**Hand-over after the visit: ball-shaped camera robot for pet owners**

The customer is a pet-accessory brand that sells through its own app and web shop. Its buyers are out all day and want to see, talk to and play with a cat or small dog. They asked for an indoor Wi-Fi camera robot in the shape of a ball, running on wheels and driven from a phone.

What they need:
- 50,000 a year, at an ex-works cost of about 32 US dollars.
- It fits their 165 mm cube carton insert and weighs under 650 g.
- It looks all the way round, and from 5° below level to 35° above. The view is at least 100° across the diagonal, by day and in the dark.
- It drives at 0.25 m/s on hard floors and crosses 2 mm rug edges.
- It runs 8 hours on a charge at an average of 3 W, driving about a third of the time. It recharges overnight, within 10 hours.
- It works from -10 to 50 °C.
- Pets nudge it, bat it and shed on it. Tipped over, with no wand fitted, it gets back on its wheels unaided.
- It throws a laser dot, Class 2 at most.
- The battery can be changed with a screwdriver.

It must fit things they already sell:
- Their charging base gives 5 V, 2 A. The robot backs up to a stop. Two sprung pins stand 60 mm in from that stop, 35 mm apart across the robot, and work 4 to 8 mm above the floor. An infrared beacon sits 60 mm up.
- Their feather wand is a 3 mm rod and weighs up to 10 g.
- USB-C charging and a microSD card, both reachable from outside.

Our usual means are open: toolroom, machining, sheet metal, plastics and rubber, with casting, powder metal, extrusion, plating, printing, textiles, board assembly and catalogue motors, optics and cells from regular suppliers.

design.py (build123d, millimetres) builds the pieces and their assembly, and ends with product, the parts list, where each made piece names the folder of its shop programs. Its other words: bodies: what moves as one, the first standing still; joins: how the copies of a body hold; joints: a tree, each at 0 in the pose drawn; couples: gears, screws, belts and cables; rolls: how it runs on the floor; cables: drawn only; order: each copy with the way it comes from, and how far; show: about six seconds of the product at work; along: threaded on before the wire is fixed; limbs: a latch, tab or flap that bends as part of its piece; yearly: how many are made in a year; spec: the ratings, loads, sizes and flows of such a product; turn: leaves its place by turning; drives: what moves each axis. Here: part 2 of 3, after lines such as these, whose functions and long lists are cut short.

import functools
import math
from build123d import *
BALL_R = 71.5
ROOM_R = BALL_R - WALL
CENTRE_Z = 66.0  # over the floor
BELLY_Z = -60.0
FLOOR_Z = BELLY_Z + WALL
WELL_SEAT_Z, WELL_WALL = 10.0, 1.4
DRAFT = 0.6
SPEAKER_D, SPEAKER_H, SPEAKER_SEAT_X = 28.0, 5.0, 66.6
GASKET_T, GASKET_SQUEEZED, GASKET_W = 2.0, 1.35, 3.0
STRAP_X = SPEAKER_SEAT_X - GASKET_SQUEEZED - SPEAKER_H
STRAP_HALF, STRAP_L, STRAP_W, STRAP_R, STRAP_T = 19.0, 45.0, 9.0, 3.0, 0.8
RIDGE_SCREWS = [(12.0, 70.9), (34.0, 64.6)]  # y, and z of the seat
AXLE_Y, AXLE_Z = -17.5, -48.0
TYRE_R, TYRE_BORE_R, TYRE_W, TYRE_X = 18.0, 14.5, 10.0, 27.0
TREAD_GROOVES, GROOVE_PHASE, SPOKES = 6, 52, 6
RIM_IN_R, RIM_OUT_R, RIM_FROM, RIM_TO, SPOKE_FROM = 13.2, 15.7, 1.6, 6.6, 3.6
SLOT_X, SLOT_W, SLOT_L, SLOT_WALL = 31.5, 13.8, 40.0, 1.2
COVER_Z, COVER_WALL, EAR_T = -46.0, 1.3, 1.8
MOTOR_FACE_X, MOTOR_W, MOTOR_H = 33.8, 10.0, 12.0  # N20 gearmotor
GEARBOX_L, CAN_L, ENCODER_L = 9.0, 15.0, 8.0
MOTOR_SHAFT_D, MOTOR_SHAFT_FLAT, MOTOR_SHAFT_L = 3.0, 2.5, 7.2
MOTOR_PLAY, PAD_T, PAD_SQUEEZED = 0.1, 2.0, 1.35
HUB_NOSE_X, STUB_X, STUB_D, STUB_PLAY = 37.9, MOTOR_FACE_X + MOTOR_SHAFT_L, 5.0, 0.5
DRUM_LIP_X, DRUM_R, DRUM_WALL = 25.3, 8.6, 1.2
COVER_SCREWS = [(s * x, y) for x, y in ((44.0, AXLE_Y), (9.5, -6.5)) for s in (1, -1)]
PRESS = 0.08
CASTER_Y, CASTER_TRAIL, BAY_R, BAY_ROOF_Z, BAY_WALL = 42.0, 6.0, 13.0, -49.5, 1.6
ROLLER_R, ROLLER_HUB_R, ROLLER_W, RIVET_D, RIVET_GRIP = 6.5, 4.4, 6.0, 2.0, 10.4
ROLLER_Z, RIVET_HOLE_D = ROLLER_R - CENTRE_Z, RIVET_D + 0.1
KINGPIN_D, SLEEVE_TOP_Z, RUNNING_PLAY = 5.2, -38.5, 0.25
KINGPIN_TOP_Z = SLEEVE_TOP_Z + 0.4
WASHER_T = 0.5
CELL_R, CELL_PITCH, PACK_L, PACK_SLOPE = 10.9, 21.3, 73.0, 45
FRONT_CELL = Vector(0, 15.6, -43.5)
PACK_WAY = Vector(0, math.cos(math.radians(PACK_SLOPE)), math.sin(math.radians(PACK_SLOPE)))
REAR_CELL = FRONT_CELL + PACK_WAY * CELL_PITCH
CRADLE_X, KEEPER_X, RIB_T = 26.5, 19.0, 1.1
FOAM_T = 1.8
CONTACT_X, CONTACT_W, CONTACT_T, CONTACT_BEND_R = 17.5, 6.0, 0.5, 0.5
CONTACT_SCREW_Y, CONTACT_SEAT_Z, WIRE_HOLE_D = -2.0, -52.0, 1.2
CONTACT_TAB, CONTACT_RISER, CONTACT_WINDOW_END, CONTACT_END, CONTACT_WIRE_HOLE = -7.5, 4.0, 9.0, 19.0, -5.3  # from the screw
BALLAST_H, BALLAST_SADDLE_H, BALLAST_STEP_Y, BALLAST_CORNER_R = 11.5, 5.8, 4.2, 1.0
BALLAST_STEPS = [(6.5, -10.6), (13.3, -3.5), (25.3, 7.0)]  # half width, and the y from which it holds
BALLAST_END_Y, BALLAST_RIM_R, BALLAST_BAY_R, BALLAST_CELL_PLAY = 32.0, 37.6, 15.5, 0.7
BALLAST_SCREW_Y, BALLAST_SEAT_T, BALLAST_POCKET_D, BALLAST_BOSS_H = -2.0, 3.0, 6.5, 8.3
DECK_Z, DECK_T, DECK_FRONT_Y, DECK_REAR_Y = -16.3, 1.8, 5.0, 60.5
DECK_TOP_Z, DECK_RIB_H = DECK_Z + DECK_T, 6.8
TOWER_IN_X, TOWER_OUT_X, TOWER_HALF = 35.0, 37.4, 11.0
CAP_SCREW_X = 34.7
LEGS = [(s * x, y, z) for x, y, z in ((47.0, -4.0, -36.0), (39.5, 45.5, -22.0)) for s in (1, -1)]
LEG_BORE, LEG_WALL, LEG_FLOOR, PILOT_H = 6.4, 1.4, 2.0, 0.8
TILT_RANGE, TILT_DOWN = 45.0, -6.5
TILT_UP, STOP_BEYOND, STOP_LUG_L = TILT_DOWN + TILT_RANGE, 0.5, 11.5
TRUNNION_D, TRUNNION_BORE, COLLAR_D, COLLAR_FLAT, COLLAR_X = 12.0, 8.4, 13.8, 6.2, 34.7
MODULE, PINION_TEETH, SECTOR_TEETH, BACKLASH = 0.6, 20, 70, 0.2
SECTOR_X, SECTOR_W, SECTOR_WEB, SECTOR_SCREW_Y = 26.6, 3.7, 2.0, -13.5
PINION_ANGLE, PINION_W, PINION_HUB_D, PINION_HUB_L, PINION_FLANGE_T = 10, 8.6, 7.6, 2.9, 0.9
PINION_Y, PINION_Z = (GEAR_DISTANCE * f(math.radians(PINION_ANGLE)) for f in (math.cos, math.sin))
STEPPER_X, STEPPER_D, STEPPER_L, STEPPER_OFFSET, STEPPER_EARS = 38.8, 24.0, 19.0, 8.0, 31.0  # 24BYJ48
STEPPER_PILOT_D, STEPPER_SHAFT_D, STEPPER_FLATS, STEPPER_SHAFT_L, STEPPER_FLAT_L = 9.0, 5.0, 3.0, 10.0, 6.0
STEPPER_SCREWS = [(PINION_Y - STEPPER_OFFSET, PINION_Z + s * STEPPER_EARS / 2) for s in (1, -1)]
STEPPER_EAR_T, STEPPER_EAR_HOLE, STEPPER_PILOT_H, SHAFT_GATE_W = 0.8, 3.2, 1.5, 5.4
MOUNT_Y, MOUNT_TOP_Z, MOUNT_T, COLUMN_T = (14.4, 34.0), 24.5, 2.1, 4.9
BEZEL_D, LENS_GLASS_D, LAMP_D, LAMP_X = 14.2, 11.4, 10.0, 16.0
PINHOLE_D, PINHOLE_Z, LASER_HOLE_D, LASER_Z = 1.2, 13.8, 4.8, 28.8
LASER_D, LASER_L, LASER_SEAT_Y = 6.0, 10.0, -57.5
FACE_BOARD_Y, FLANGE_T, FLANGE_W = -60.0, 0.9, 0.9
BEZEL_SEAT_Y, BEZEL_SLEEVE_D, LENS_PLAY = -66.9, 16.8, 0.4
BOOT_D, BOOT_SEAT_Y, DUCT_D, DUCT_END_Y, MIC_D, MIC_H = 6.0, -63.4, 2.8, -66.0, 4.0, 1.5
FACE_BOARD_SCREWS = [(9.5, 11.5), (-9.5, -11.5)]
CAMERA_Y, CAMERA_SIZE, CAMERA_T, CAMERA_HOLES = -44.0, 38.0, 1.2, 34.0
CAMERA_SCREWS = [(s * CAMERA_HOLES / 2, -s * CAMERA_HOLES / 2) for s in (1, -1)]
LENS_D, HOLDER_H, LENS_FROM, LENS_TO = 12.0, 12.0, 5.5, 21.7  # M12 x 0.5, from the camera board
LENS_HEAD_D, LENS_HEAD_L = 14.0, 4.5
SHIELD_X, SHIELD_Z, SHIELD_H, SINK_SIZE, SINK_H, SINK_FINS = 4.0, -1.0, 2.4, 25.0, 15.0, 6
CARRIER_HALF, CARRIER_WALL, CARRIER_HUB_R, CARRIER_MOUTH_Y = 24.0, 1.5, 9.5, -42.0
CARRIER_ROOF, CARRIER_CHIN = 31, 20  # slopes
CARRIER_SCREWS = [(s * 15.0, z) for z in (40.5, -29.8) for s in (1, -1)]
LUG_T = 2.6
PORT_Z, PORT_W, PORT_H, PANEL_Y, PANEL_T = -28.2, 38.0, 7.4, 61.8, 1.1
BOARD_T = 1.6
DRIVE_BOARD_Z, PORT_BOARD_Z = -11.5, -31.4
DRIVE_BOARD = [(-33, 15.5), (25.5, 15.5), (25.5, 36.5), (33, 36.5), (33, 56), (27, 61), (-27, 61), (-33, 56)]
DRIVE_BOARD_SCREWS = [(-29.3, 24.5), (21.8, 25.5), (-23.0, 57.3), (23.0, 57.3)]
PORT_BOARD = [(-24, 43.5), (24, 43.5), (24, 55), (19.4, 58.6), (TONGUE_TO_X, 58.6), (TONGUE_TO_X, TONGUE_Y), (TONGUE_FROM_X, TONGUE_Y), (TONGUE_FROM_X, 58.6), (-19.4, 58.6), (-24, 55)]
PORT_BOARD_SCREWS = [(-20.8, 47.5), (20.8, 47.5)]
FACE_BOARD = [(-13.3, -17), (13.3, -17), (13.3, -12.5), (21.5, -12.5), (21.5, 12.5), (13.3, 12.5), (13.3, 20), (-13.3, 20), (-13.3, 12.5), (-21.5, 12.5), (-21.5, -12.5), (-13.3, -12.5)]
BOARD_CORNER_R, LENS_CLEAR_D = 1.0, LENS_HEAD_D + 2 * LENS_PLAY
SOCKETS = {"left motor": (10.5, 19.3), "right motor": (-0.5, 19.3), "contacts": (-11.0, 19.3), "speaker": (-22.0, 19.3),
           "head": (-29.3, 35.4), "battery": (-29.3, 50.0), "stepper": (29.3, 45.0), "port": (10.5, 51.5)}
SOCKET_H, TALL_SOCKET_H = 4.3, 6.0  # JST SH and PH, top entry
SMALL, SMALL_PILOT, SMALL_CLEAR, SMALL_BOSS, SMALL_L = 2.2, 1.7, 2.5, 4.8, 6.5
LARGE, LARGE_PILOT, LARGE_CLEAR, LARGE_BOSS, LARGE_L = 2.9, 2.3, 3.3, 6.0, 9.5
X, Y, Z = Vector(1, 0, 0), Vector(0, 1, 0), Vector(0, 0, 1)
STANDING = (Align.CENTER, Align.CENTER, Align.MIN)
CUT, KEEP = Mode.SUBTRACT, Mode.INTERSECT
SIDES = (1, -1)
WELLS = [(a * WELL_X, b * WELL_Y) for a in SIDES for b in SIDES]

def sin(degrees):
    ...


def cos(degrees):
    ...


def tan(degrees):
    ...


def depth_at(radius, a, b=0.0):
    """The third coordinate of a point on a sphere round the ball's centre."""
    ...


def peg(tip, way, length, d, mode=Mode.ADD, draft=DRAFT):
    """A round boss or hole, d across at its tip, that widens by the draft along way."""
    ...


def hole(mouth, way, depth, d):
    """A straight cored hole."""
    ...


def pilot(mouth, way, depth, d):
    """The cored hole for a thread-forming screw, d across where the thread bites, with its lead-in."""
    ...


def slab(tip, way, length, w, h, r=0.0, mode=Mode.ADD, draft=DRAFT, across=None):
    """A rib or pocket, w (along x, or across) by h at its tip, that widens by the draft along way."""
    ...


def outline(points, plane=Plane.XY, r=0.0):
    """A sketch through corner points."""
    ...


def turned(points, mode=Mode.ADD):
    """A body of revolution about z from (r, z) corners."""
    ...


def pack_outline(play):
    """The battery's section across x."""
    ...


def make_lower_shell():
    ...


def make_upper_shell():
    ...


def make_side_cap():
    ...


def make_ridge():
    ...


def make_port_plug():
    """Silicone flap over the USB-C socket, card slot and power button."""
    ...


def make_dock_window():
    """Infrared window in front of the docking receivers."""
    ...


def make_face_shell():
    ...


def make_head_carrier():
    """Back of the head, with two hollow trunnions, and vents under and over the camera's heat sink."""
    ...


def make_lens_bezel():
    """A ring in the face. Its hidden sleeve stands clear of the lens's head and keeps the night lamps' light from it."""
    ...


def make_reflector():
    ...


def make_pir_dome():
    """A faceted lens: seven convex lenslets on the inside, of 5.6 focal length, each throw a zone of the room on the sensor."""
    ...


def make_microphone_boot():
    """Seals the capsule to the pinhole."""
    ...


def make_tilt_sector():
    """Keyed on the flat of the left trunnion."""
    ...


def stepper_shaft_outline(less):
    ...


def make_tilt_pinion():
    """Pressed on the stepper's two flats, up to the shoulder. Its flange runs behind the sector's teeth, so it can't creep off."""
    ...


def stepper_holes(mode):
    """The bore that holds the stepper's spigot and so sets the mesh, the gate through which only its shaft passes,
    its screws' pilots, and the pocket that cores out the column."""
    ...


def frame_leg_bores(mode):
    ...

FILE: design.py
def make_inner_frame():
    """Deck over the battery, with the head's saddles, the stepper's wall and the drive board's posts."""
    tower_x, tower_t, side_x = (TOWER_IN_X + TOWER_OUT_X) / 2, TOWER_OUT_X - TOWER_IN_X, STEPPER_X
    wing = [(31.0, -14.5), (44.0, -14.5), (53.0, -8.0), (53.0, 2.0), (side_x, 8.0), (side_x, 37.5), (44.8, 41.5), (44.8, 48.5), (28.0, DECK_REAR_Y)]
    deck = [(-31.0, DECK_FRONT_Y), (25.2, DECK_FRONT_Y), (25.2, 18.0), (32.2, 18.0), (32.2, -14.5), *wing[1:], *[(-x, y) for x, y in wing[::-1]]]
    with BuildPart() as keepers:
        for s in SIDES:
            slab((s * KEEPER_X, FRONT_CELL.Y + 1.8, FRONT_CELL.Z + 8), Z, DECK_Z - FRONT_CELL.Z - 7.5, RIB_T, 15.6)
        extrude(pack_outline(0.3), amount=PACK_L, both=True, mode=CUT)
    with BuildPart() as frame:
        extrude(outline(deck, Plane.XY.offset(DECK_Z), 1.5), amount=DECK_T, dir=Z)
        add(keepers.part)
        for x, y, z in LEGS:
            peg((x, y, z - PILOT_H), Z, DECK_Z - z + PILOT_H + 0.5, LEG_BORE + 2 * LEG_WALL)
        for s in SIDES:
            slab((s * tower_x, 0, 0), -Z, -DECK_TOP_Z + 0.5, tower_t - 0.2, 2 * TOWER_HALF)
            for b in SIDES:
                peg((s * CAP_SCREW_X, b * TOWER_HALF, 0), -Z, -DECK_TOP_Z + 0.5, SMALL_BOSS)
        # stepper wall with its screw column, flat on the outside, and the ribs that stiffen the deck
        with BuildPart():
            slab((STEPPER_X, sum(MOUNT_Y) / 2, MOUNT_TOP_Z), -Z, MOUNT_TOP_Z - DECK_Z - 0.5, 2 * MOUNT_T, MOUNT_Y[1] - MOUNT_Y[0])
            slab((STEPPER_X, STEPPER_SCREWS[0][0], MOUNT_TOP_Z), -Z, MOUNT_TOP_Z - DECK_Z - 0.5, 2 * COLUMN_T, SMALL_BOSS + 0.4)
            split(bisect_by=Plane.YZ.offset(STEPPER_X), keep=Keep.BOTTOM)
        for s, rib_h in zip(SIDES, (9.0, 13.0)):
            slab((s * tower_x, 25.5, DECK_TOP_Z + rib_h), -Z, rib_h + 0.5, 1.4, 31.0)
            slab((s * tower_x, 4.0, DECK_Z - DECK_RIB_H), Z, DECK_RIB_H + 0.5, 1.3, 31.0)
        slab((tower_x, MOUNT_Y[0] - 0.6, 0), -Z, -DECK_TOP_Z + 0.5, tower_t - 0.2, 3.0)
        slab((0, 19.2, DECK_Z - DECK_RIB_H), Z, DECK_RIB_H + 0.5, 2 * tower_x + 1.3, 1.3)
        # webs that carry a push on the head from the saddles into the front legs
        for x, y, z in LEGS[:2]:
            slab((math.copysign(tower_x + 4.0, x), y, DECK_Z - 10), Z, 10.5, 8.0, 1.3)
        for x, y in DRIVE_BOARD_SCREWS:
            peg((x, y, DRIVE_BOARD_Z), -Z, DRIVE_BOARD_Z - DECK_TOP_Z + 0.5, SMALL_BOSS)
            pilot((x, y, DRIVE_BOARD_Z), -Z, DRIVE_BOARD_Z - DECK_Z, SMALL_PILOT)
        hole((-STEPPER_X - 1, 0, 0), X, 2 * STEPPER_X + 2, TRUNNION_D)
        for s in SIDES:
            for b in SIDES:
                pilot((s * CAP_SCREW_X, b * TOWER_HALF, 0), -Z, -DECK_TOP_Z, SMALL_PILOT)
        frame_leg_bores(CUT)
        for x, y, z in LEGS:
            hole((x, y, z), Z, LEG_FLOOR, LARGE_CLEAR)
            peg((x, y, z), -Z, PILOT_H, LARGE_BOSS + 0.2, CUT, 15)
        stepper_holes(CUT)
        # way for the leads of the gearmotors and contacts
        slab((0, 11.0, DECK_Z - 1), Z, DECK_T + 2, 28.0, 7.0, 2.0, CUT)
    return frame.part


def make_trunnion_cap():
    """Closes a saddle."""
    inner, outer = TOWER_IN_X + 0.1 - CAP_SCREW_X, TOWER_OUT_X - 0.1 - CAP_SCREW_X
    with BuildPart() as cap:
        with BuildSketch(Plane.YZ):
            Circle(TRUNNION_D / 2 + EAR_T)
            Rectangle(2 * TOWER_HALF, 2 * EAR_T)
        extrude(amount=5, both=True)
        slab(((inner + outer) / 2, 0, 10), -Z, 10, outer - inner - 0.2, 30, mode=KEEP)
        for b in SIDES:
            peg((0, b * TOWER_HALF, EAR_T), -Z, EAR_T, SMALL_BOSS + 0.5)
            hole((0, b * TOWER_HALF, 0), Z, EAR_T, SMALL_CLEAR)
        hole((-5, 0, 0), X, 10, TRUNNION_D)
    return cap.part


# ---------------------------------------------------------------- running gear


@functools.cache
def cover_body(wall):
    """The drive cover's outside, or with wall its hollow: two wheel arches and the bridge over the gearmotors."""
    less = COVER_WALL - wall
    roof_z = AXLE_Z + MOTOR_H / 2 + PAD_SQUEEZED + less
    with BuildPart() as body:
        for s in SIDES:
            with BuildPart():
                slab((s * SLOT_X, AXLE_Y, AXLE_Z + 25), -Z, 25, SLOT_W + 2 * less - 0.6, 50)
                with Locations((s * SLOT_X, AXLE_Y, AXLE_Z)):
                    Cylinder(SLOT_L / 2 + less, 30, rotation=(0, 90, 0), mode=KEEP)
        slab((0, AXLE_Y, roof_z), -Z, 7, 2 * SLOT_X, MOTOR_W + 2 * MOTOR_PLAY + 2 * less, draft=1)
        split(bisect_by=Plane.XY.offset(COVER_Z - (0.5 if wall else 0)))
    return body.part


def stub_seats(mode):
    """Each hub's stub runs free, and lands in its seat only under a knock."""
    for s in SIDES:
        peg((s * SLOT_X, AXLE_Y, AXLE_Z), X * s, STUB_X + STUB_PLAY - SLOT_X, STUB_D + 2 * STUB_PLAY, mode, 0)


def make_drive_cover():
    """Clamps both gearmotors and closes the wheel wells. The floor presses each can up into a rigid saddle
    beside its gearbox."""
    motor_top_z = AXLE_Z + MOTOR_H / 2
    with BuildPart() as saddles:
        for s in SIDES:
            slab((s * (SLOT_X - SLOT_W / 2 - 0.6), AXLE_Y, AXLE_Z + 3.7), Z, motor_top_z + PAD_SQUEEZED - AXLE_Z - 3.4, COVER_WALL - 0.1, MOTOR_W + 1)
        hole((-SLOT_X, AXLE_Y, AXLE_Z), X, 2 * SLOT_X, MOTOR_H)
    with BuildPart() as cover:
        add(cover_body(0))
        for x, y in COVER_SCREWS:
            toward = Vector(-math.copysign(2.7, x), 0, 0) if y == AXLE_Y else Vector(0, -2.0, 0)
            slab(Vector(x, y, COVER_Z + EAR_T) + toward, -Z, EAR_T, 11.0, 11.0, 2.5)
            hole((x, y, COVER_Z), Z, EAR_T, SMALL_CLEAR)
        for s in SIDES:
            slab((0, AXLE_Y + s * (MOTOR_W / 2 + 0.6), motor_top_z + 6.5), -Z, 4.5, 2 * SLOT_X - SLOT_W - 1, COVER_WALL - 0.1)
        add(cover_body(COVER_WALL), mode=CUT)
        add(saddles.part)
        stub_seats(CUT)
        slab((0, AXLE_Y, AXLE_Z + 5), Z, 5, 17.0, 7.0, 1.5, CUT)
        Sphere(ROOM_R - 0.3, mode=KEEP)
    return cover.part


def motor_shaft_outline(less):
    with BuildSketch() as shape:
        Circle((MOTOR_SHAFT_D - less) / 2)
        with Locations((MOTOR_SHAFT_FLAT - (MOTOR_SHAFT_D + less) / 2, 0)):
            Rectangle(2, MOTOR_SHAFT_D, align=(Align.MIN, Align.CENTER), mode=CUT)
    return shape.sketch


def make_wheel_hub():
    """Along z, from the tyre's inner side."""
    lip, boss_from, boss_d = DRUM_LIP_X - TYRE_X, MOTOR_FACE_X - TYRE_X + 1.0, 7.0
    with BuildPart() as hub:
        turned([(RIM_IN_R, SPOKE_FROM), (RIM_IN_R + 0.04, RIM_FROM), (RIM_OUT_R, RIM_FROM), (RIM_OUT_R - 0.06, RIM_TO), (RIM_IN_R + 0.06, RIM_TO)])
        with BuildSketch(Plane.XY.offset(SPOKE_FROM)):
            with PolarLocations((DRUM_R + RIM_IN_R + DRUM_WALL) / 2, SPOKES, 25):
                Rectangle(RIM_IN_R - DRUM_R, 1.6)
        extrude(amount=RIM_TO - SPOKE_FROM)
        # The drum shuts the gearbox in, and its lip runs close to the well's wall to keep hair and grit out
        drum_r, drum_end = DRUM_R + DRUM_WALL, boss_from + DRUM_WALL
        turned([(DRUM_R + 0.1, lip), (drum_r + 0.1, lip), (drum_r + 0.16, SPOKE_FROM), (drum_r + 0.1, drum_end - 0.8), (drum_r - 0.7, drum_end), (0, drum_end), (0, boss_from), (DRUM_R, boss_from)])
        # The nose keeps the wheel on its shaft, and the stub lands in the cover under a knock
        peg((0, 0, HUB_NOSE_X - TYRE_X), -Z, HUB_NOSE_X - TYRE_X - boss_from, boss_d)
        peg((0, 0, STUB_X - TYRE_X), -Z, STUB_X - HUB_NOSE_X, STUB_D)
        # notches that key the tyre
        with PolarLocations(RIM_OUT_R, 2 * SPOKES, 10):
            Cylinder(0.8, TYRE_W, align=STANDING, mode=CUT)
        extrude(motor_shaft_outline(PRESS), amount=STUB_X - TYRE_X, mode=CUT)
        peg((0, 0, boss_from + 0.3), -Z, 0.3, MOTOR_SHAFT_D - PRESS, CUT, 45)
    return hub.part


def make_tyre():
    with BuildPart() as tyre:
        turned([(TYRE_BORE_R, 0), (TYRE_R, 0), (TYRE_R, TYRE_W), (TYRE_BORE_R, TYRE_W)])
        fillet(tyre.edges().filter_by(GeomType.CIRCLE).group_by(SortBy.RADIUS)[-1], 1.0)
        with PolarLocations(TYRE_R, TREAD_GROOVES):
            Cylinder(0.5, TYRE_W, align=STANDING, mode=CUT)
        add(make_wheel_hub(), mode=CUT)
    return tyre.part


def make_caster_fork():
    """Its origin lies on the swivel axis, at the bay's roof. The kingpin is greased."""
    axle_z, leg_x, leg_t, crown_t = ROLLER_Z - BAY_ROOF_Z, ROLLER_W / 2 + 0.35, 1.8, 2.0
    with BuildPart() as fork:
        with BuildSketch(Plane.YZ):
            with Locations((CASTER_TRAIL, axle_z)):
                Circle(2.6)
            with Locations((2.25, -1.0)):
                Rectangle(13.5, 1.0)
            make_hull()
        extrude(amount=leg_x + leg_t + 1, both=True)
        slab((0, 0, axle_z - 3), Z, -axle_z + 3, 2 * (leg_x + leg_t), 30, mode=KEEP)
        slab((0, 0, -0.5 - crown_t), -Z, 12, 2 * leg_x, 30, mode=CUT)
        peg((0, 0, 0), -Z, 1.0, KINGPIN_D + 2.8)
        top = KINGPIN_TOP_Z - BAY_ROOF_Z
        turned([(0, 0), (KINGPIN_D / 2 + top * tan(DRAFT), 0), (KINGPIN_D / 2, top - 0.3), (KINGPIN_D / 2 - 0.3, top), (0, top)])
        pilot((0, 0, top), -Z, top + 0.8, SMALL_PILOT)
        hole((-10, CASTER_TRAIL, axle_z), X, 20, RIVET_HOLE_D)
    return fork.part


def make_roller_hub():
    """Along z, about its middle."""
    bore_r, half = (RIVET_D + 0.2) / 2, ROLLER_W / 2
    with BuildPart() as hub:
        side = [(bore_r + 0.3, half), (2.4, half), (2.6, half - 0.4), (ROLLER_HUB_R - 0.6, half - 0.4), (ROLLER_HUB_R - 0.5, 1.0), (ROLLER_HUB_R, 1.0)]
        turned([(bore_r, half - 0.3), *side, *[(r, -z) for r, z in side[::-1]], (bore_r, 0.3 - half)])
    return hub.part


def make_roller_tread():
    half = ROLLER_W / 2 - 0.4
    with BuildPart() as tread:
        turned([(ROLLER_HUB_R - 0.6, -half), (ROLLER_R, -half), (ROLLER_R, half), (ROLLER_HUB_R - 0.6, half)])
        fillet(tread.edges().filter_by(GeomType.CIRCLE).group_by(SortBy.RADIUS)[-1], 1.5)
        add(make_roller_hub(), mode=CUT)
    return tread.part


# ---------------------------------------------------------------- trim weight, stampings, pads and boards


def ballast_outline():
    """Its nose lies between the drive cover's bosses, its neck between the contacts, and its tail round the caster's bay."""
    ends = [y for _, y in BALLAST_STEPS[1:]] + [BALLAST_END_Y]
    side = [(x, y) for (x, start), end in zip(BALLAST_STEPS, ends) for y in (start, end)]
    with BuildSketch() as plan:
        add(outline([*side, *[(-x, y) for x, y in side[::-1]]]))
        Circle(BALLAST_RIM_R, mode=KEEP)
        with Locations((0, CASTER_Y)):
            Circle(BALLAST_BAY_R, mode=CUT)
        fillet(plan.vertices(), BALLAST_CORNER_R)
    return Plane.XY.offset(FLOOR_Z) * plan.sketch


def make_ballast():
    """A screw draws it onto the floor, the battery's cradles keep it from turning,
    and its saddle stands clear of the cells. The paint insulates it."""
    foot = Vector(0, BALLAST_SCREW_Y, FLOOR_Z)
    with BuildPart() as ballast:
        extrude(ballast_outline(), amount=BALLAST_H)
        with Locations((0, BALLAST_STEP_Y, FLOOR_Z + BALLAST_SADDLE_H)):
            Box(PACK_L, BALLAST_END_Y, BALLAST_H, align=(Align.CENTER, Align.MIN, Align.MIN), mode=CUT)
        extrude(pack_outline(BALLAST_CELL_PLAY), amount=PACK_L, both=True, mode=CUT)
        # pocket for the shell's boss, with its lead-in
        hole(foot, Z, BALLAST_H - BALLAST_SEAT_T, BALLAST_POCKET_D)
        peg(foot + Z * 0.5, -Z, 0.5, BALLAST_POCKET_D, CUT, 45)
        hole(foot, Z, BALLAST_H, LARGE_CLEAR)
    return ballast.part


def make_charging_contact():
    """Its origin lies under the screw; the pad lies flush in the belly."""
    drop, t = BELLY_Z - CONTACT_SEAT_Z, CONTACT_T
    with BuildPart() as contact:
        with BuildSketch(Plane.YZ) as side:
            add(outline([(CONTACT_TAB, 0), (CONTACT_RISER, 0), (CONTACT_RISER, drop), (CONTACT_END, drop), (CONTACT_END, drop + t), (CONTACT_RISER + t, drop + t), (CONTACT_RISER + t, t), (CONTACT_TAB, t)]))
            for y, z, r in ((0, 0, 0), (t, drop + t, 0), (t, t, t), (0, drop, t)):
                fillet(side.vertices().sort_by_distance((CONTACT_RISER + y, z, 0))[0], CONTACT_BEND_R + r)
        extrude(amount=CONTACT_W / 2, both=True)
        hole((0, 0, 0), Z, t, SMALL_CLEAR)
        hole((0, CONTACT_WIRE_HOLE, 0), Z, t, WIRE_HOLE_D)
    return contact.part


def make_speaker_strap():
    with BuildPart() as strap:
        with BuildSketch():
            RectangleRounded(STRAP_W, STRAP_L, STRAP_R)
            with GridLocations(0, 2 * STRAP_HALF, 1, 2):
                Circle(SMALL_CLEAR / 2, mode=CUT)
        extrude(amount=STRAP_T)
    return strap.part


def make_speaker_gasket():
    with BuildPart() as gasket:
        with BuildSketch():
            Circle(SPEAKER_D / 2)
            Circle(SPEAKER_D / 2 - GASKET_W, mode=CUT)
        extrude(amount=GASKET_T)
    return gasket.part


BATTERY_FOAM, MOTOR_PAD = (56.0, 10.0, 2.0), (12.0, 8.0, 1.0)  # length, width, corner radius


def pad(size, thickness):
    with BuildPart() as cut:
        with BuildSketch():
            RectangleRounded(*size)
        extrude(amount=thickness)
    return cut.part


def make_battery_foam():
    return pad(BATTERY_FOAM, FOAM_T)


def make_motor_pad():
    return pad(MOTOR_PAD, PAD_T)


def bare_board(corners, screws, centre_hole=0.0):
    with BuildPart() as board:
        extrude(outline(corners, r=BOARD_CORNER_R), amount=BOARD_T, dir=Z)
        for x, y in screws:
            hole((x, y, 0), Z, BOARD_T, SMALL_CLEAR)
        if centre_hole:
            hole((0, 0, 0), Z, BOARD_T, centre_hole)
    return board.part


def make_drive_board():
    return bare_board(DRIVE_BOARD, DRIVE_BOARD_SCREWS)


def make_port_board():
    return bare_board(PORT_BOARD, PORT_BOARD_SCREWS)


def make_face_board():
    return bare_board(FACE_BOARD, FACE_BOARD_SCREWS, LENS_CLEAR_D)


# ---------------------------------------------------------------- bought parts


def make_gearmotor():
    """N20 gearmotor with Hall encoder, its shaft along z."""
    with BuildPart() as motor:
        with BuildSketch():
            RectangleRounded(MOTOR_H, MOTOR_W, 0.5)
        extrude(amount=-GEARBOX_L)
        with BuildSketch(Plane.XY.offset(-GEARBOX_L)):
            Circle(MOTOR_H / 2)
            Rectangle(MOTOR_H, MOTOR_W, mode=KEEP)
        extrude(amount=-CAN_L)
        with BuildSketch(Plane.XY.offset(-GEARBOX_L - CAN_L)):
            RectangleRounded(MOTOR_H, MOTOR_W, 0.5)
        extrude(amount=-ENCODER_L)
        with Locations((MOTOR_H / 2, 0, -GEARBOX_L - CAN_L - ENCODER_L / 2)):
            Box(4, 6, 3)
        Cylinder(2, 0.7, align=STANDING)
        hole((0, 0, 0.7), -Z, 6.7, MOTOR_SHAFT_D + 0.04)
    return motor.part


def make_gearmotor_shaft():
    with BuildPart() as shaft:
        peg((0, 0, -5.9), Z, 6.8, MOTOR_SHAFT_D, draft=0)
        extrude(motor_shaft_outline(0), amount=MOTOR_SHAFT_L)
    return shaft.part


def make_stepper():
    """24BYJ48 geared stepper, its shaft along z."""
    with BuildPart() as stepper:
        peg((STEPPER_OFFSET, 0, 0), -Z, STEPPER_L, STEPPER_D, draft=0)
        fillet(stepper.edges().sort_by(Axis.Z)[0], 1.0)
        with BuildSketch():
            with Locations((STEPPER_OFFSET, 0)):
                SlotCenterToCenter(STEPPER_EARS, 7, rotation=90)
        extrude(amount=-STEPPER_EAR_T)
        with Locations((STEPPER_OFFSET + STEPPER_D / 2, 0, -9)):
            Box(8, 13, 16)
        for s in SIDES:
            hole((STEPPER_OFFSET, s * STEPPER_EARS / 2, 0), -Z, STEPPER_EAR_T, STEPPER_EAR_HOLE)
        Cylinder(STEPPER_PILOT_D / 2, STEPPER_PILOT_H, align=STANDING)
        hole((0, 0, STEPPER_PILOT_H), -Z, 6.5, STEPPER_SHAFT_D + 0.04)
    return stepper.part


def make_stepper_shaft():
    with BuildPart() as shaft:
        peg((0, 0, -4.9), Z, 4.9 + STEPPER_SHAFT_L - STEPPER_FLAT_L, STEPPER_SHAFT_D, draft=0)
        extrude(stepper_shaft_outline(0), amount=STEPPER_SHAFT_L)
    return shaft.part


def make_battery():
    with BuildPart() as pack:
        with BuildSketch():
            SlotCenterToCenter(CELL_PITCH, 2 * CELL_R)
        extrude(amount=PACK_L / 2, both=True)
        fillet(pack.edges().filter_by(Axis.Z, reverse=True), 1.0)
    return pack.part


def make_camera_board():
    """38 x 38 camera module, looking along z: video processor under its shield, Wi-Fi radio and sockets."""
    with BuildPart() as board:
        with BuildSketch():
            RectangleRounded(CAMERA_SIZE, CAMERA_SIZE, 1.5)
            with GridLocations(CAMERA_HOLES, CAMERA_HOLES, 2, 2):
                Circle(1.2, mode=CUT)
        extrude(amount=-CAMERA_T)
        for x, y, size in ((SHIELD_X, SHIELD_Z, (20, 18, SHIELD_H)), (3, 14, (13, 8, 1.8)), (-14, 0, (4, 15, 4.2))):
            with Locations((x, y, -CAMERA_T)):
                Box(*size, align=(Align.CENTER, Align.CENTER, Align.MAX))
        with Locations((3, 14, 0)):
            Box(13, 3, 4.2, align=STANDING)
    return board.part


def make_heat_sink():
    """Stuck on the video processor's shield, its fins upright."""
    with BuildPart() as sink:
        Box(SINK_SIZE, SINK_SIZE, 2, align=STANDING)
        with GridLocations((SINK_SIZE - 1) / (SINK_FINS - 1), 0, SINK_FINS, 1):
            Box(1, SINK_SIZE, SINK_H, align=STANDING)
    return sink.part


def make_lens_holder():
    """M12 holder with the infrared-cut switch."""
    with BuildPart() as holder:
        Box(17, 17, 5, align=STANDING)
        with Locations((11, 0, 0)):
            Box(7, 10, 6.5, align=STANDING)
        Cylinder(7.5, HOLDER_H, align=STANDING)
        hole((0, 0, HOLDER_H), -Z, HOLDER_H - 3, LENS_D)
    return holder.part


def make_lens_barrel():
    with BuildPart() as barrel:
        r, neck = LENS_HEAD_D / 2, LENS_TO - LENS_HEAD_L
        turned([(0, LENS_FROM), (LENS_D / 2, LENS_FROM), (LENS_D / 2, neck), (r, neck), (r, LENS_TO - 0.3), (r - 0.3, LENS_TO), (0, LENS_TO)])
    return barrel.part


def make_lens_glass():
    r = LENS_GLASS_D / 2 - LENS_PLAY
    with BuildPart() as glass:
        with BuildSketch(Plane.XZ):
            with BuildLine():
                Polyline((0, 1.5), (0, 0), (r, 0), (r, 0.9), (r - 0.6, 0.9), (3.3, 0.6), (3.3, 0.85), (2.6, 0.85), (2.6, 0.7))
                RadiusArc((2.6, 0.7), (0, 1.5), -4.6)
            make_face()
        revolve(axis=Axis.Z)
    return glass.part


def make_white_led():
    """5 mm straw-hat lamp."""
    with BuildPart() as led:
        turned([(0, 0), (2.85, 0), (2.85, 1.0), (2.4, 1.0), (2.4, 5.3), (0, 5.3)])
        fillet(led.edges().sort_by(Axis.Z)[-1], 1.8)
    return led.part


def make_pir_sensor():
    with BuildPart() as sensor:
        with BuildSketch():
            RectangleRounded(4.8, 4.8, 0.6)
        extrude(amount=2.6)
    return sensor.part


def make_microphone():
    with BuildPart() as capsule:
        Cylinder(MIC_D / 2, MIC_H, align=STANDING)
    return capsule.part


def make_laser():
    with BuildPart() as laser:
        turned([(0, 0), (LASER_D / 2, 0), (LASER_D / 2, LASER_L - 0.3), (LASER_D / 2 - 0.3, LASER_L), (1, LASER_L), (1, LASER_L - 1), (0, LASER_L - 1)])
    return laser.part


def make_speaker():
    r = SPEAKER_D / 2
    with BuildPart() as speaker:
        turned([(0, 0), (7, 0), (7, 1.8), (r - 1, 2.8), (r, 2.8), (r, SPEAKER_H), (r - 3, SPEAKER_H), (5, SPEAKER_H - 1.2), (0, SPEAKER_H - 0.6)])
    return speaker.part


def make_antenna():
    with BuildPart() as antenna:
        Box(32, 9, 0.3, align=STANDING)
    return antenna.part


def pan_screw(d, length, head_d, head_h, point):
    """Pan head with a cross recess; the shank points to -z."""
    with BuildPart() as screw:
        turned([(0, -length), (d / 2 - point * 0.5, -length), (d / 2, point - length), (d / 2, 0), (head_d / 2, 0), (head_d / 2, head_h * 0.55), (head_d / 3, head_h), (0, head_h)])
        with Locations((0, 0, head_h)):
            Box(head_d / 2, d / 5, head_h, mode=CUT)
            Box(d / 5, head_d / 2, head_h, mode=CUT)
    return screw.part


def make_washer():
    """ISO 7089 M3."""
    with BuildPart() as washer:
        turned([(1.6, 0), (3.5, 0), (3.5, WASHER_T), (1.6, WASHER_T)])
    return washer.part


def make_roller_rivet():
    # A semi-tubular rivet, set to a stop so that the roller stays free; drawn solid
    r = RIVET_D / 2
    with BuildPart() as rivet:
        head = [(r, 0), (1.75, 0), (1.3, 0.75), (0.6, 1.12), (0, 1.2)]
        turned([*head, *[(a, -RIVET_GRIP - z) for a, z in head[::-1]]])
    return rivet.part


# ---------------------------------------------------------------- assembly

CENTRE = Vector(0, 0, CENTRE_Z)
GROOVE_WAY = Vector(0, -cos(GROOVE_PHASE), -sin(GROOVE_PHASE))
PINION_WAY = Vector(0, cos(PINION_ANGLE + 180 / PINION_TEETH), sin(PINION_ANGLE + 180 / PINION_TEETH))
ROOF_WAY = Vector(0, sin(CARRIER_ROOF), cos(CARRIER_ROOF))
ANTENNA_AT = ROOF_WAY * (CARRIER_HUB_R - CARRIER_WALL) + Vector(0, -cos(CARRIER_ROOF), sin(CARRIER_ROOF)) * 22
FACE_BOARD_BACK_Y = FACE_BOARD_Y + BOARD_T
ROLLER_AT = Vector(0, CASTER_Y + CASTER_TRAIL, ROLLER_Z)
MOTOR_PAD_X = 16.0


def place(origin=(0, 0, 0), z=Z, x=None):
    """A place measured from the ball's centre, with the directions of the piece's z and x."""
    return Plane(CENTRE + Vector(origin), x_dir=x or (Y if z.X else X), z_dir=z).location


if __name__ == "__main__":
    small, large = pan_screw(SMALL, SMALL_L, 4.2, 1.8, 1.7), pan_screw(LARGE, LARGE_L, 5.5, 2.4, 2.3)
    cap, trunnion_cap, contact, motor_pad = make_side_cap(), make_trunnion_cap(), make_charging_contact(), make_motor_pad()
    gearmotor, shaft, hub, tyre = make_gearmotor(), make_gearmotor_shaft(), make_wheel_hub(), make_tyre()
    assembly = Compound(children=[
        place() * make_lower_shell(),  # Lower shell-1
        place() * make_upper_shell(),  # Upper shell-1
        *[place(x=X * s) * cap for s in SIDES],  # Side cap
        place() * make_ridge(),  # Ridge-1
        place() * make_port_plug(),  # Port plug-1

        place() * make_dock_window(),  # Dock window-1
        place() * make_face_shell(),  # Face shell-1
        place() * make_head_carrier(),  # Head carrier-1
        place((0, FACE_BOARD_Y, 0), -Y) * make_lens_bezel(),  # Lens bezel-1
        place((-LAMP_X, FACE_BOARD_Y, 0), -Y) * make_reflector(),  # Reflector-1
        place((LAMP_X, FACE_BOARD_Y, 0), -Y) * make_pir_dome(),  # PIR dome-1
        place((0, FACE_BOARD_BACK_Y, 0), -Y) * make_face_board(),  # Face board-1
        place((-LAMP_X, FACE_BOARD_Y, 0), -Y) * make_white_led(),  # White LED-1
        place((LAMP_X, FACE_BOARD_Y, 0), -Y) * make_pir_sensor(),  # PIR sensor-1
        place((0, FACE_BOARD_Y, PINHOLE_Z), -Y) * make_microphone(),  # Microphone-1
        place((0, FACE_BOARD_Y, PINHOLE_Z), -Y) * make_microphone_boot(),  # Microphone boot-1
        place((0, LASER_SEAT_Y + LASER_L, LASER_Z), -Y) * make_laser(),  # Laser-1
        place((0, CAMERA_Y, 0), -Y) * make_camera_board(),  # Camera board-1
        place((SHIELD_X, CAMERA_Y + CAMERA_T + SHIELD_H, SHIELD_Z), Y) * make_heat_sink(),  # Heat sink-1
        place((0, CAMERA_Y, 0), -Y) * make_lens_holder(),  # Lens holder-1
        place((0, CAMERA_Y, 0), -Y) * make_lens_barrel(),  # Lens barrel-1
        place((0, CAMERA_Y - LENS_TO, 0), -Y) * make_lens_glass(),  # Lens glass-1
        place(ANTENNA_AT, -ROOF_WAY) * make_antenna(),  # Antenna-1
        place((SECTOR_X, 0, 0), X) * make_tilt_sector(),  # Tilt sector-1
        place() * make_inner_frame(),  # Inner frame-1
        *[place((s * CAP_SCREW_X, 0, 0), x=X * s) * trunnion_cap for s in SIDES],  # Trunnion cap
        place((STEPPER_X, PINION_Y, PINION_Z), -X, -Y) * make_stepper(),  # Tilt stepper-1
        place((STEPPER_X, PINION_Y, PINION_Z), -X, PINION_WAY) * make_stepper_shaft(),  # Stepper shaft-1
        place((STEPPER_X - STEPPER_SHAFT_L + STEPPER_FLAT_L, PINION_Y, PINION_Z), -X, PINION_WAY) * make_tilt_pinion(),  # Tilt pinion-1
        *[place((s * MOTOR_FACE_X, AXLE_Y, AXLE_Z), X * s, Z) * gearmotor for s in SIDES],  # Gearmotor
        *[place((s * MOTOR_FACE_X, AXLE_Y, AXLE_Z), X * s, GROOVE_WAY) * shaft for s in SIDES],  # Gearmotor shaft
        *[place((s * TYRE_X, AXLE_Y, AXLE_Z), X * s, GROOVE_WAY) * hub for s in SIDES],  # Wheel hub
        *[place((s * TYRE_X, AXLE_Y, AXLE_Z), X * s, GROOVE_WAY) * tyre for s in SIDES],  # Tyre
        place() * make_drive_cover(),  # Drive cover-1
        *[place((s * MOTOR_PAD_X, AXLE_Y, AXLE_Z + MOTOR_H / 2 + PAD_SQUEEZED - PAD_T)) * motor_pad for s in SIDES],  # Motor pad
        place((0, CASTER_Y, BAY_ROOF_Z)) * make_caster_fork(),  # Caster fork-1
        place((0, CASTER_Y, KINGPIN_TOP_Z)) * make_washer(),  # Caster washer-1
        place(ROLLER_AT + X * RIVET_GRIP / 2, X) * make_roller_rivet(),  # Roller rivet-1
        place(ROLLER_AT, X) * make_roller_hub(),  # Roller hub-1
        place(ROLLER_AT, X) * make_roller_tread(),  # Roller tread-1
        place((FRONT_CELL + REAR_CELL) / 2, X, PACK_WAY) * make_battery(),  # Battery-1
        place((0, REAR_CELL.Y, DECK_Z - FOAM_T)) * make_battery_foam(),  # Battery foam-1
        *[place((s * CONTACT_X, CONTACT_SCREW_Y, CONTACT_SEAT_Z)) * contact for s in SIDES],  # Charging contact
        place() * make_ballast(),  # Ballast-1
        place((0, 0, DRIVE_BOARD_Z)) * make_drive_board(),  # Drive board-1
        place((0, 0, PORT_BOARD_Z)) * make_port_board(),  # Port board-1
        place((-SPEAKER_SEAT_X, 0, 0), X) * make_speaker_gasket(),  # Speaker gasket-1
        place((-STRAP_X, 0, 0), -X) * make_speaker(),  # Speaker-1
        place((-STRAP_X, 0, 0), X, Z) * make_speaker_strap(),  # Speaker strap-1
        *[place((x, FACE_BOARD_BACK_Y, z), Y) * small for x, z in FACE_BOARD_SCREWS],  # Face board screw
        *[place((x, CAMERA_Y + CAMERA_T, z), Y) * small for x, z in CAMERA_SCREWS],  # Camera screw
        *[place((x, CARRIER_MOUTH_Y + LUG_T, z), Y) * small for x, z in CARRIER_SCREWS],  # Carrier screw
        place((SECTOR_X + SECTOR_WEB, SECTOR_SCREW_Y, 0), X) * small,  # Sector screw-1
        *[place((s * CAP_SCREW_X, b * TOWER_HALF, EAR_T)) * small for s in SIDES for b in SIDES],  # Saddle screw
        *[place((x, y, COVER_Z + EAR_T)) * small for x, y in COVER_SCREWS],  # Cover screw
        *[place((s * CONTACT_X, CONTACT_SCREW_Y, CONTACT_SEAT_Z + CONTACT_T)) * small for s in SIDES],  # Contact screw
        place((0, CASTER_Y, KINGPIN_TOP_Z + WASHER_T)) * small,  # Caster screw-1
        *[place((x, y, PORT_BOARD_Z + BOARD_T)) * small for x, y in PORT_BOARD_SCREWS],  # Port board screw
        *[place((x, y, DRIVE_BOARD_Z + BOARD_T)) * small for x, y in DRIVE_BOARD_SCREWS],  # Drive board screw
        *[place((STRAP_T - STRAP_X, s * STRAP_HALF, 0), X) * small for s in SIDES],  # Speaker screw
        *[place((0, y, z), -Z) * small for y, z in RIDGE_SCREWS],  # Ridge screw
        *[place((x, y, z + LEG_FLOOR)) * large for x, y, z in LEGS],  # Frame screw
        place((0, BALLAST_SCREW_Y, FLOOR_Z + BALLAST_H)) * large,  # Ballast screw-1
        *[place((x, y, WELL_SEAT_Z), -Z) * large for x, y in WELLS],  # Shell screw
        *[place((STEPPER_X + STEPPER_EAR_T, y, z), X) * small for y, z in STEPPER_SCREWS],  # Stepper screw
    ])


# ---------------------------------------------------------------- product


def copies(name, count):
    return [f"{name}-{k + 1}" for k in range(count)]


def point(x, y, z):
    return [round(x, 2), round(y, 2), round(z + CENTRE_Z, 2)]


def put(names, way=None, travel=40):
    step = {"put": [names] if isinstance(names, str) else names}
    return {**step, "from": list(way), "travel": travel} if way else step


def cable(d, colour, *stations):
    """Stations: (body, place from the ball's centre, direction)."""
    return {"d": d, "finish": f"{colour} plastic", "through": [[body, point(*at), list(way)] for body, at, way in stations]}


def lead(d, colours, across, *stations):
    """Single cores side by side."""
    shifts = [Vector(across) * (k - (len(colours) - 1) / 2) for k in range(len(colours))]
    return [cable(d, colour, *[(body, Vector(at) + shift, way) for body, at, way in stations]) for colour, shift in zip(colours, shifts)]


def socket(name, rise=SOCKET_H):
    """Where a lead goes down into its plug on the drive board."""
    return ("body", (*SOCKETS[name], DRIVE_BOARD_Z + BOARD_T + rise), (0, 0, -1))


def made(material, finish):
    return {"material": material, "finish": finish}


def bought(name, finish, grams, **more):
    return {"bought": name, "finish": finish, "grams": grams, **more}


WHITE, BLACK = "#f3f4f5 plastic", "#1c1c1e plastic"
MADE = {
    "Lower shell": made("ABS", WHITE), "Upper shell": made("ABS", WHITE), "Side cap": made("ABS", WHITE), "Ridge": made("ABS", WHITE),
    "Port plug": made("silicone", "white rubber"), "Dock window": made("PC", BLACK),
    "Face shell": made("PC", "#2a2a2c plastic"), "Head carrier": made("ABS", BLACK), "Lens bezel": made("ABS", BLACK),
    "Reflector": made("ABS", "chrome"), "PIR dome": made("HDPE", BLACK), "Microphone boot": made("silicone", "black rubber"),
    "Tilt sector": made("acetal (POM)", "#e9e6d8 plastic"), "Tilt pinion": made("acetal (POM)", "#e9e6d8 plastic"),
    "Inner frame": made("ABS", "#3a3b3e plastic"), "Trunnion cap": made("acetal (POM)", "#e9e6d8 plastic"), "Drive cover": made("ABS", BLACK),
    "Wheel hub": made("acetal (POM)", BLACK), "Tyre": made("TPE", "black rubber"),
    "Caster fork": made("acetal (POM)", BLACK), "Roller hub": made("acetal (POM)", BLACK), "Roller tread": made("TPE", "black rubber"),
    "Charging contact": made("brass C260", "gold"), "Speaker strap": made("galvanised steel DX51D", "zinc steel"), "Ballast": made("sintered steel", "black paint"),
    "Speaker gasket": made("foam", "black foam"), "Battery foam": made("foam", "black foam"), "Motor pad": made("foam", "black foam"),
    "Drive board": made("FR4", "green plastic"), "Port board": made("FR4", "green plastic"), "Face board": made("FR4", BLACK),
}
GEARMOTOR = "N20 geared DC motor 3.7 V 100:1, 160 rpm unloaded, 30 mN m, with Hall encoder and suppression capacitor"
STEPPER = "24BYJ48 geared stepper motor 5 V 64:1, 30 mN m"
CAMERA = "Wi-Fi camera module 38 x 38, 4 MP 1/3 inch, 3.7 V (3.4 to 5 V) 1.5 W, with M12 holder and infrared-cut switch"
LENS = "M12 x 0.5 lens, 2.8 mm, 110 degrees across the diagonal of a 1/3 inch sensor"
SMALL_SCREWS = {"Face board screw": 2, "Camera screw": 2, "Carrier screw": 4, "Sector screw": 1, "Saddle screw": 4, "Cover screw": 4, "Contact screw": 2,
                "Caster screw": 1, "Port board screw": 2, "Drive board screw": 4, "Speaker screw": 2, "Ridge screw": 2, "Stepper screw": 2}
screws = {name: copies(name, count) for name, count in SMALL_SCREWS.items()}
LEAD_TOP_Z = AXLE_Z + MOTOR_H / 2 + 2
ENCODER_X = MOTOR_FACE_X - GEARBOX_L - CAN_L - ENCODER_L / 2

product = {
    "name": "Ball-shaped wheeled pet camera robot",
    "yearly": 50000,
    "pieces": {
        **{name: {"folder": name.lower().replace(" ", "_"), **piece} for name, piece in MADE.items()},
        "Gearmotor": bought(GEARMOTOR, "steel", 11), "Gearmotor shaft": bought(GEARMOTOR, "steel", 0.7),
        "Tilt stepper": bought(STEPPER, "zinc steel", 28),
        "Stepper shaft": bought(STEPPER, "brass", 2),
        "Battery": bought("lithium-ion battery pack, two 21700 cells in parallel, 3.7 V 10 Ah 37 Wh, with protection board and thermistor", "#2f6fd0 plastic", 148),
        "Camera board": bought(CAMERA, "green plastic", 11),
        "Heat sink": bought("stick-on heat sink 25 x 25 x 15, black anodised aluminium, with thermal tape", "black anodised aluminium", 8.7, material="aluminium 6063-T6"),
        "Lens holder": bought(CAMERA, BLACK, 3, threads=[{"male": False, "d": LENS_D, "pitch": 0.5, "from": [0, 0, HOLDER_H], "to": [0, 0, 3]}]),
        "Lens barrel": bought(LENS, BLACK, 4, threads=[{"male": True, "d": LENS_D, "pitch": 0.5, "from": [0, 0, LENS_FROM + 9], "to": [0, 0, LENS_FROM]}]),
        "Lens glass": bought(LENS, "#4636b8 paint", 0.3, material="glass"),
        "White LED": bought("white LED 5 mm straw hat, 60 mA", "#f2e27a plastic", 0.1),
        "PIR sensor": bought("digital PIR sensor 4.8 x 4.8, 3.3 V", "steel", 0.2),
        "Microphone": bought("electret microphone capsule 4 x 1.5", "aluminium", 0.1),
        "Laser": bought("laser module 6 x 10, 650 nm, 3 V, under 1 mW", BLACK, 1.5),
        "Speaker": bought("speaker 28 mm, 8 ohm 1 W", "blackened steel", 6),
        "Antenna": bought("self-adhesive flexible Wi-Fi antenna 32 x 9", "#b8742a plastic", 0.4),
        "Caster washer": {"bought": "ISO7089 M3"}, "Roller rivet": {"bought": f"RIVET {RIVET_D:g}x{RIVET_GRIP}"},
        **{name: {"bought": "TAPPING 2.2x6.5"} for name in SMALL_SCREWS},
        "Frame screw": {"bought": "TAPPING 2.9x9.5"}, "Shell screw": {"bought": "TAPPING 2.9x9.5"}, "Ballast screw": {"bought": "TAPPING 2.9x9.5"},
    },
    "bodies": {
        "body": ["Lower shell-1"],
        "head": ["Face shell-1", "Head carrier-1", "Lens bezel-1", "Reflector-1", "PIR dome-1", "Face board-1", "White LED-1", "PIR sensor-1", "Microphone-1",
                 "Microphone boot-1", "Laser-1", "Camera board-1", "Heat sink-1", "Lens holder-1", "Lens barrel-1", "Lens glass-1", "Antenna-1", "Tilt sector-1",
                 *screws["Face board screw"], *screws["Camera screw"], *screws["Carrier screw"], "Sector screw-1"],
        "pinion": ["Tilt pinion-1", "Stepper shaft-1"],
        "left wheel": ["Wheel hub-1", "Tyre-1", "Gearmotor shaft-1"],
        "right wheel": ["Wheel hub-2", "Tyre-2", "Gearmotor shaft-2"],
        "caster": ["Caster fork-1", "Caster washer-1", "Caster screw-1", "Roller rivet-1"],
        "roller": ["Roller hub-1", "Roller tread-1"],
    },
    "joins": [
        *[[f"Tyre-{k}", f"Wheel hub-{k}", "overmould"] for k in (1, 2)], ["Roller tread-1", "Roller hub-1", "overmould"],
        *[[f"Wheel hub-{k}", f"Gearmotor shaft-{k}", "press"] for k in (1, 2)],
        ["Tilt pinion-1", "Stepper shaft-1", "press"],
        *[[part, "Face board-1", "solder"] for part in ("White LED-1", "PIR sensor-1", "Microphone-1")],
        ["Microphone boot-1", "Microphone-1", "press"], ["Port plug-1", "Lower shell-1", "press"],
        ["Heat sink-1", "Camera board-1", "glue"], ["Lens barrel-1", "Lens holder-1", "glue"], ["Lens glass-1", "Lens barrel-1", "glue"],
        ["Laser-1", "Face shell-1", "glue"], ["Antenna-1", "Head carrier-1", "glue"], ["Dock window-1", "Lower shell-1", "glue"],
        ["Battery foam-1", "Inner frame-1", "glue"], ["Speaker gasket-1", "Side cap-2", "glue"], *[[pad_, "Drive cover-1", "glue"] for pad_ in copies("Motor pad", 2)],
    ],
    "joints": [
        {"name": "tilt", "type": "hinge", "on": "body", "moves": "head", "at": point(0, 0, 0), "axis": [-1, 0, 0], "range": [TILT_DOWN, TILT_UP]},
        {"name": "tilt pinion", "type": "hinge", "on": "body", "moves": "pinion", "at": point(STEPPER_X, PINION_Y, PINION_Z), "axis": [-1, 0, 0]},
        {"name": "left wheel", "type": "hinge", "on": "body", "moves": "left wheel", "at": point(MOTOR_FACE_X, AXLE_Y, AXLE_Z), "axis": [1, 0, 0]},
        {"name": "right wheel", "type": "hinge", "on": "body", "moves": "right wheel", "at": point(-MOTOR_FACE_X, AXLE_Y, AXLE_Z), "axis": [1, 0, 0]},
        {"name": "caster swivel", "type": "hinge", "on": "body", "moves": "caster", "at": point(0, CASTER_Y, BAY_ROOF_Z), "axis": [0, 0, 1]},
        {"name": "caster roller", "type": "hinge", "on": "caster", "moves": "roller", "at": point(*ROLLER_AT), "axis": [1, 0, 0]},
    ],
    "limbs": [{"name": "port flap", "of": "Port plug-1", "box": [[-30, 55, PORT_Z - PORT_H], [PORT_W / 2 + 1, 75, PORT_Z + PORT_H]],
               "at": point(PORT_W / 2 + 1, depth_at(BALL_R, PORT_W / 2 + 1, PORT_Z + PORT_H / 2), PORT_Z), "axis": [0, 0, -1], "range": [0, 120]}],
    "couples": [{"follows": "tilt pinion", "drive": "tilt", "ratio": -SECTOR_TEETH / PINION_TEETH, "between": ["Tilt pinion-1", "Tilt sector-1"]}],
    "drives": [
        {"joint": "tilt", "by": ["Tilt stepper-1", "Stepper shaft-1"], "rated": 0.09, "peak": 0.11, "speed": 20},
        {"joint": "left wheel", "by": ["Gearmotor-1", "Gearmotor shaft-1"], "rated": 0.03, "peak": 0.11, "speed": 960},
        {"joint": "right wheel", "by": ["Gearmotor-2", "Gearmotor shaft-2"], "rated": 0.03, "peak": 0.11, "speed": 960},
    ],
    "rolls": {"along": [0, -1, 0], "wheels": [["left wheel", "Tyre-1"], ["right wheel", "Tyre-2"], ["caster roller", "Roller tread-1"]]},
    # Rails and leads:
    #   VIN 5 V 2 A: from USB-C (port lead) or the two charging contacts (contact leads), each through a diode, to the BQ25601 switching charger and to VSYS.
    #     The controller sees the contacts' voltage and the charger's power-good line, and sets and reads the charger over I2C.
    #   VBAT 3.7 V, 3.3 A at peak, fused at 5 A: from the pack (battery lead, two cores a pole and the thermistor) to the wheel bridges, the boost and the load-sharing switch.
    #     The charger gives it 1.4 A, and ends the charge. Charging warms the drive board, so the controller turns this current down, to nothing if need be,
    #     to keep the thermometer in the inertial sensor at 55 C or less, and lengthens the charger's timer to suit.
    #   VSYS 3.5 to 4.6 V, 0.8 A: from VIN through a diode, or else from the pack through that switch, to the head (head bundle) and the +3V3 regulator.
    #   +5V8 0.3 A, boost, off in sleep: tilt stepper, driven by the ULN2003, which drops 0.8 V (stepper lead).
    #   +3V3 0.2 A, regulator: controller, inertial sensor, card and power button (port lead).
    #   +3V3_RUN 0.02 A, regulator, off in sleep: wheel encoders and docking receivers.
    #   Gearmotors, 0.25 A each running and 0.9 A at stall: DRV8837 bridges, and their encoders to the controller's inputs (motor leads).
    #   Camera module: VSYS, serial line, wake line, card lines and speaker output (head bundle); the speaker hangs on the drive board (speaker lead).
    #   White and infrared lamps, laser, PIR and microphone: switched and read by the camera module (face ribbon, laser lead), which tells day from night by its own exposure.
    #   There is no stop button and no fan: the controller cuts the bridges on stall, tip-over (when it also lowers the head) or link loss,
    #     and puts camera and drives to sleep only when that thermometer, over the pack, reads 60 C with the charge already off.
    "cables": [
        *lead(1.3, ("red", "black", "yellow", "black", "red"), Y * 2, ("body", (-PACK_L / 2, REAR_CELL.Y, REAR_CELL.Z + 5), (-1, 0, 0.3)), ("body", (-43, 31, -14), (0, 0.2, 1)),
              ("body", (-36, 46, 6), (1, 0.7, 0)), socket("battery", TALL_SOCKET_H)),
        *[cable(2.0, "grey", ("body", (s * ENCODER_X, AXLE_Y, LEAD_TOP_Z), (0, 0, 1)), ("body", (SOCKETS[name][0] - 2, -7, -30), (0, 1, 0.4)), ("body", (SOCKETS[name][0] - 2, 11.5, -16), (0, 0.2, 1)),
                ("body", (SOCKETS[name][0] - 1, 12.5, -4), (0, 0.2, 1)), socket(name)) for s, name in zip(SIDES, ("left motor", "right motor"))],
        *[cable(1.2, colour, ("body", (s * CONTACT_X, CONTACT_SCREW_Y + CONTACT_WIRE_HOLE, CONTACT_SEAT_Z + CONTACT_T), (0, 0, 1)), ("body", (s * CONTACT_X, -6, -42), (0, 0.3, 1)),
                ("body", (SOCKETS["contacts"][0] + s + 2, 4, -29), (-0.4 * s - 0.3, 0.6, 1)),
                ("body", (SOCKETS["contacts"][0] + s, 11.5, -16), (0, 0.2, 1)), ("body", (SOCKETS["contacts"][0] + s, 13, -3), (0, 0.2, 1)),
                ("body", (SOCKETS["contacts"][0] + s, SOCKETS["contacts"][1], DRIVE_BOARD_Z + BOARD_T + TALL_SOCKET_H), (0, 0, -1))) for s, colour in zip(SIDES, ("black", "red"))],
        *lead(0.9, ("red", "orange", "yellow", "pink", "blue"), (1.0, 0.4, 0), ("body", (STEPPER_X + 9, PINION_Y - STEPPER_OFFSET - STEPPER_D / 2 - 4, PINION_Z + 3), (0, -1, 0.6)),
              ("body", (STEPPER_X + 9, -1, 19), (0, 0.3, 1)), ("body", (STEPPER_X + 9, 22, 26), (0, 1, -0.1)), ("body", (34, 42, 14), (-0.5, 0.5, -1)), socket("stepper", TALL_SOCKET_H)),
        *lead(0.8, ("red", "black"), (0.6, -0.8, 0), ("body", (-STRAP_X - 2, 0, 11), (1, 0, 0.3)), ("body", (-44, 12, 19), (1, 0.6, 0)), ("body", (-25, 19, 9), (0.6, 0.1, -1)), socket("speaker")),
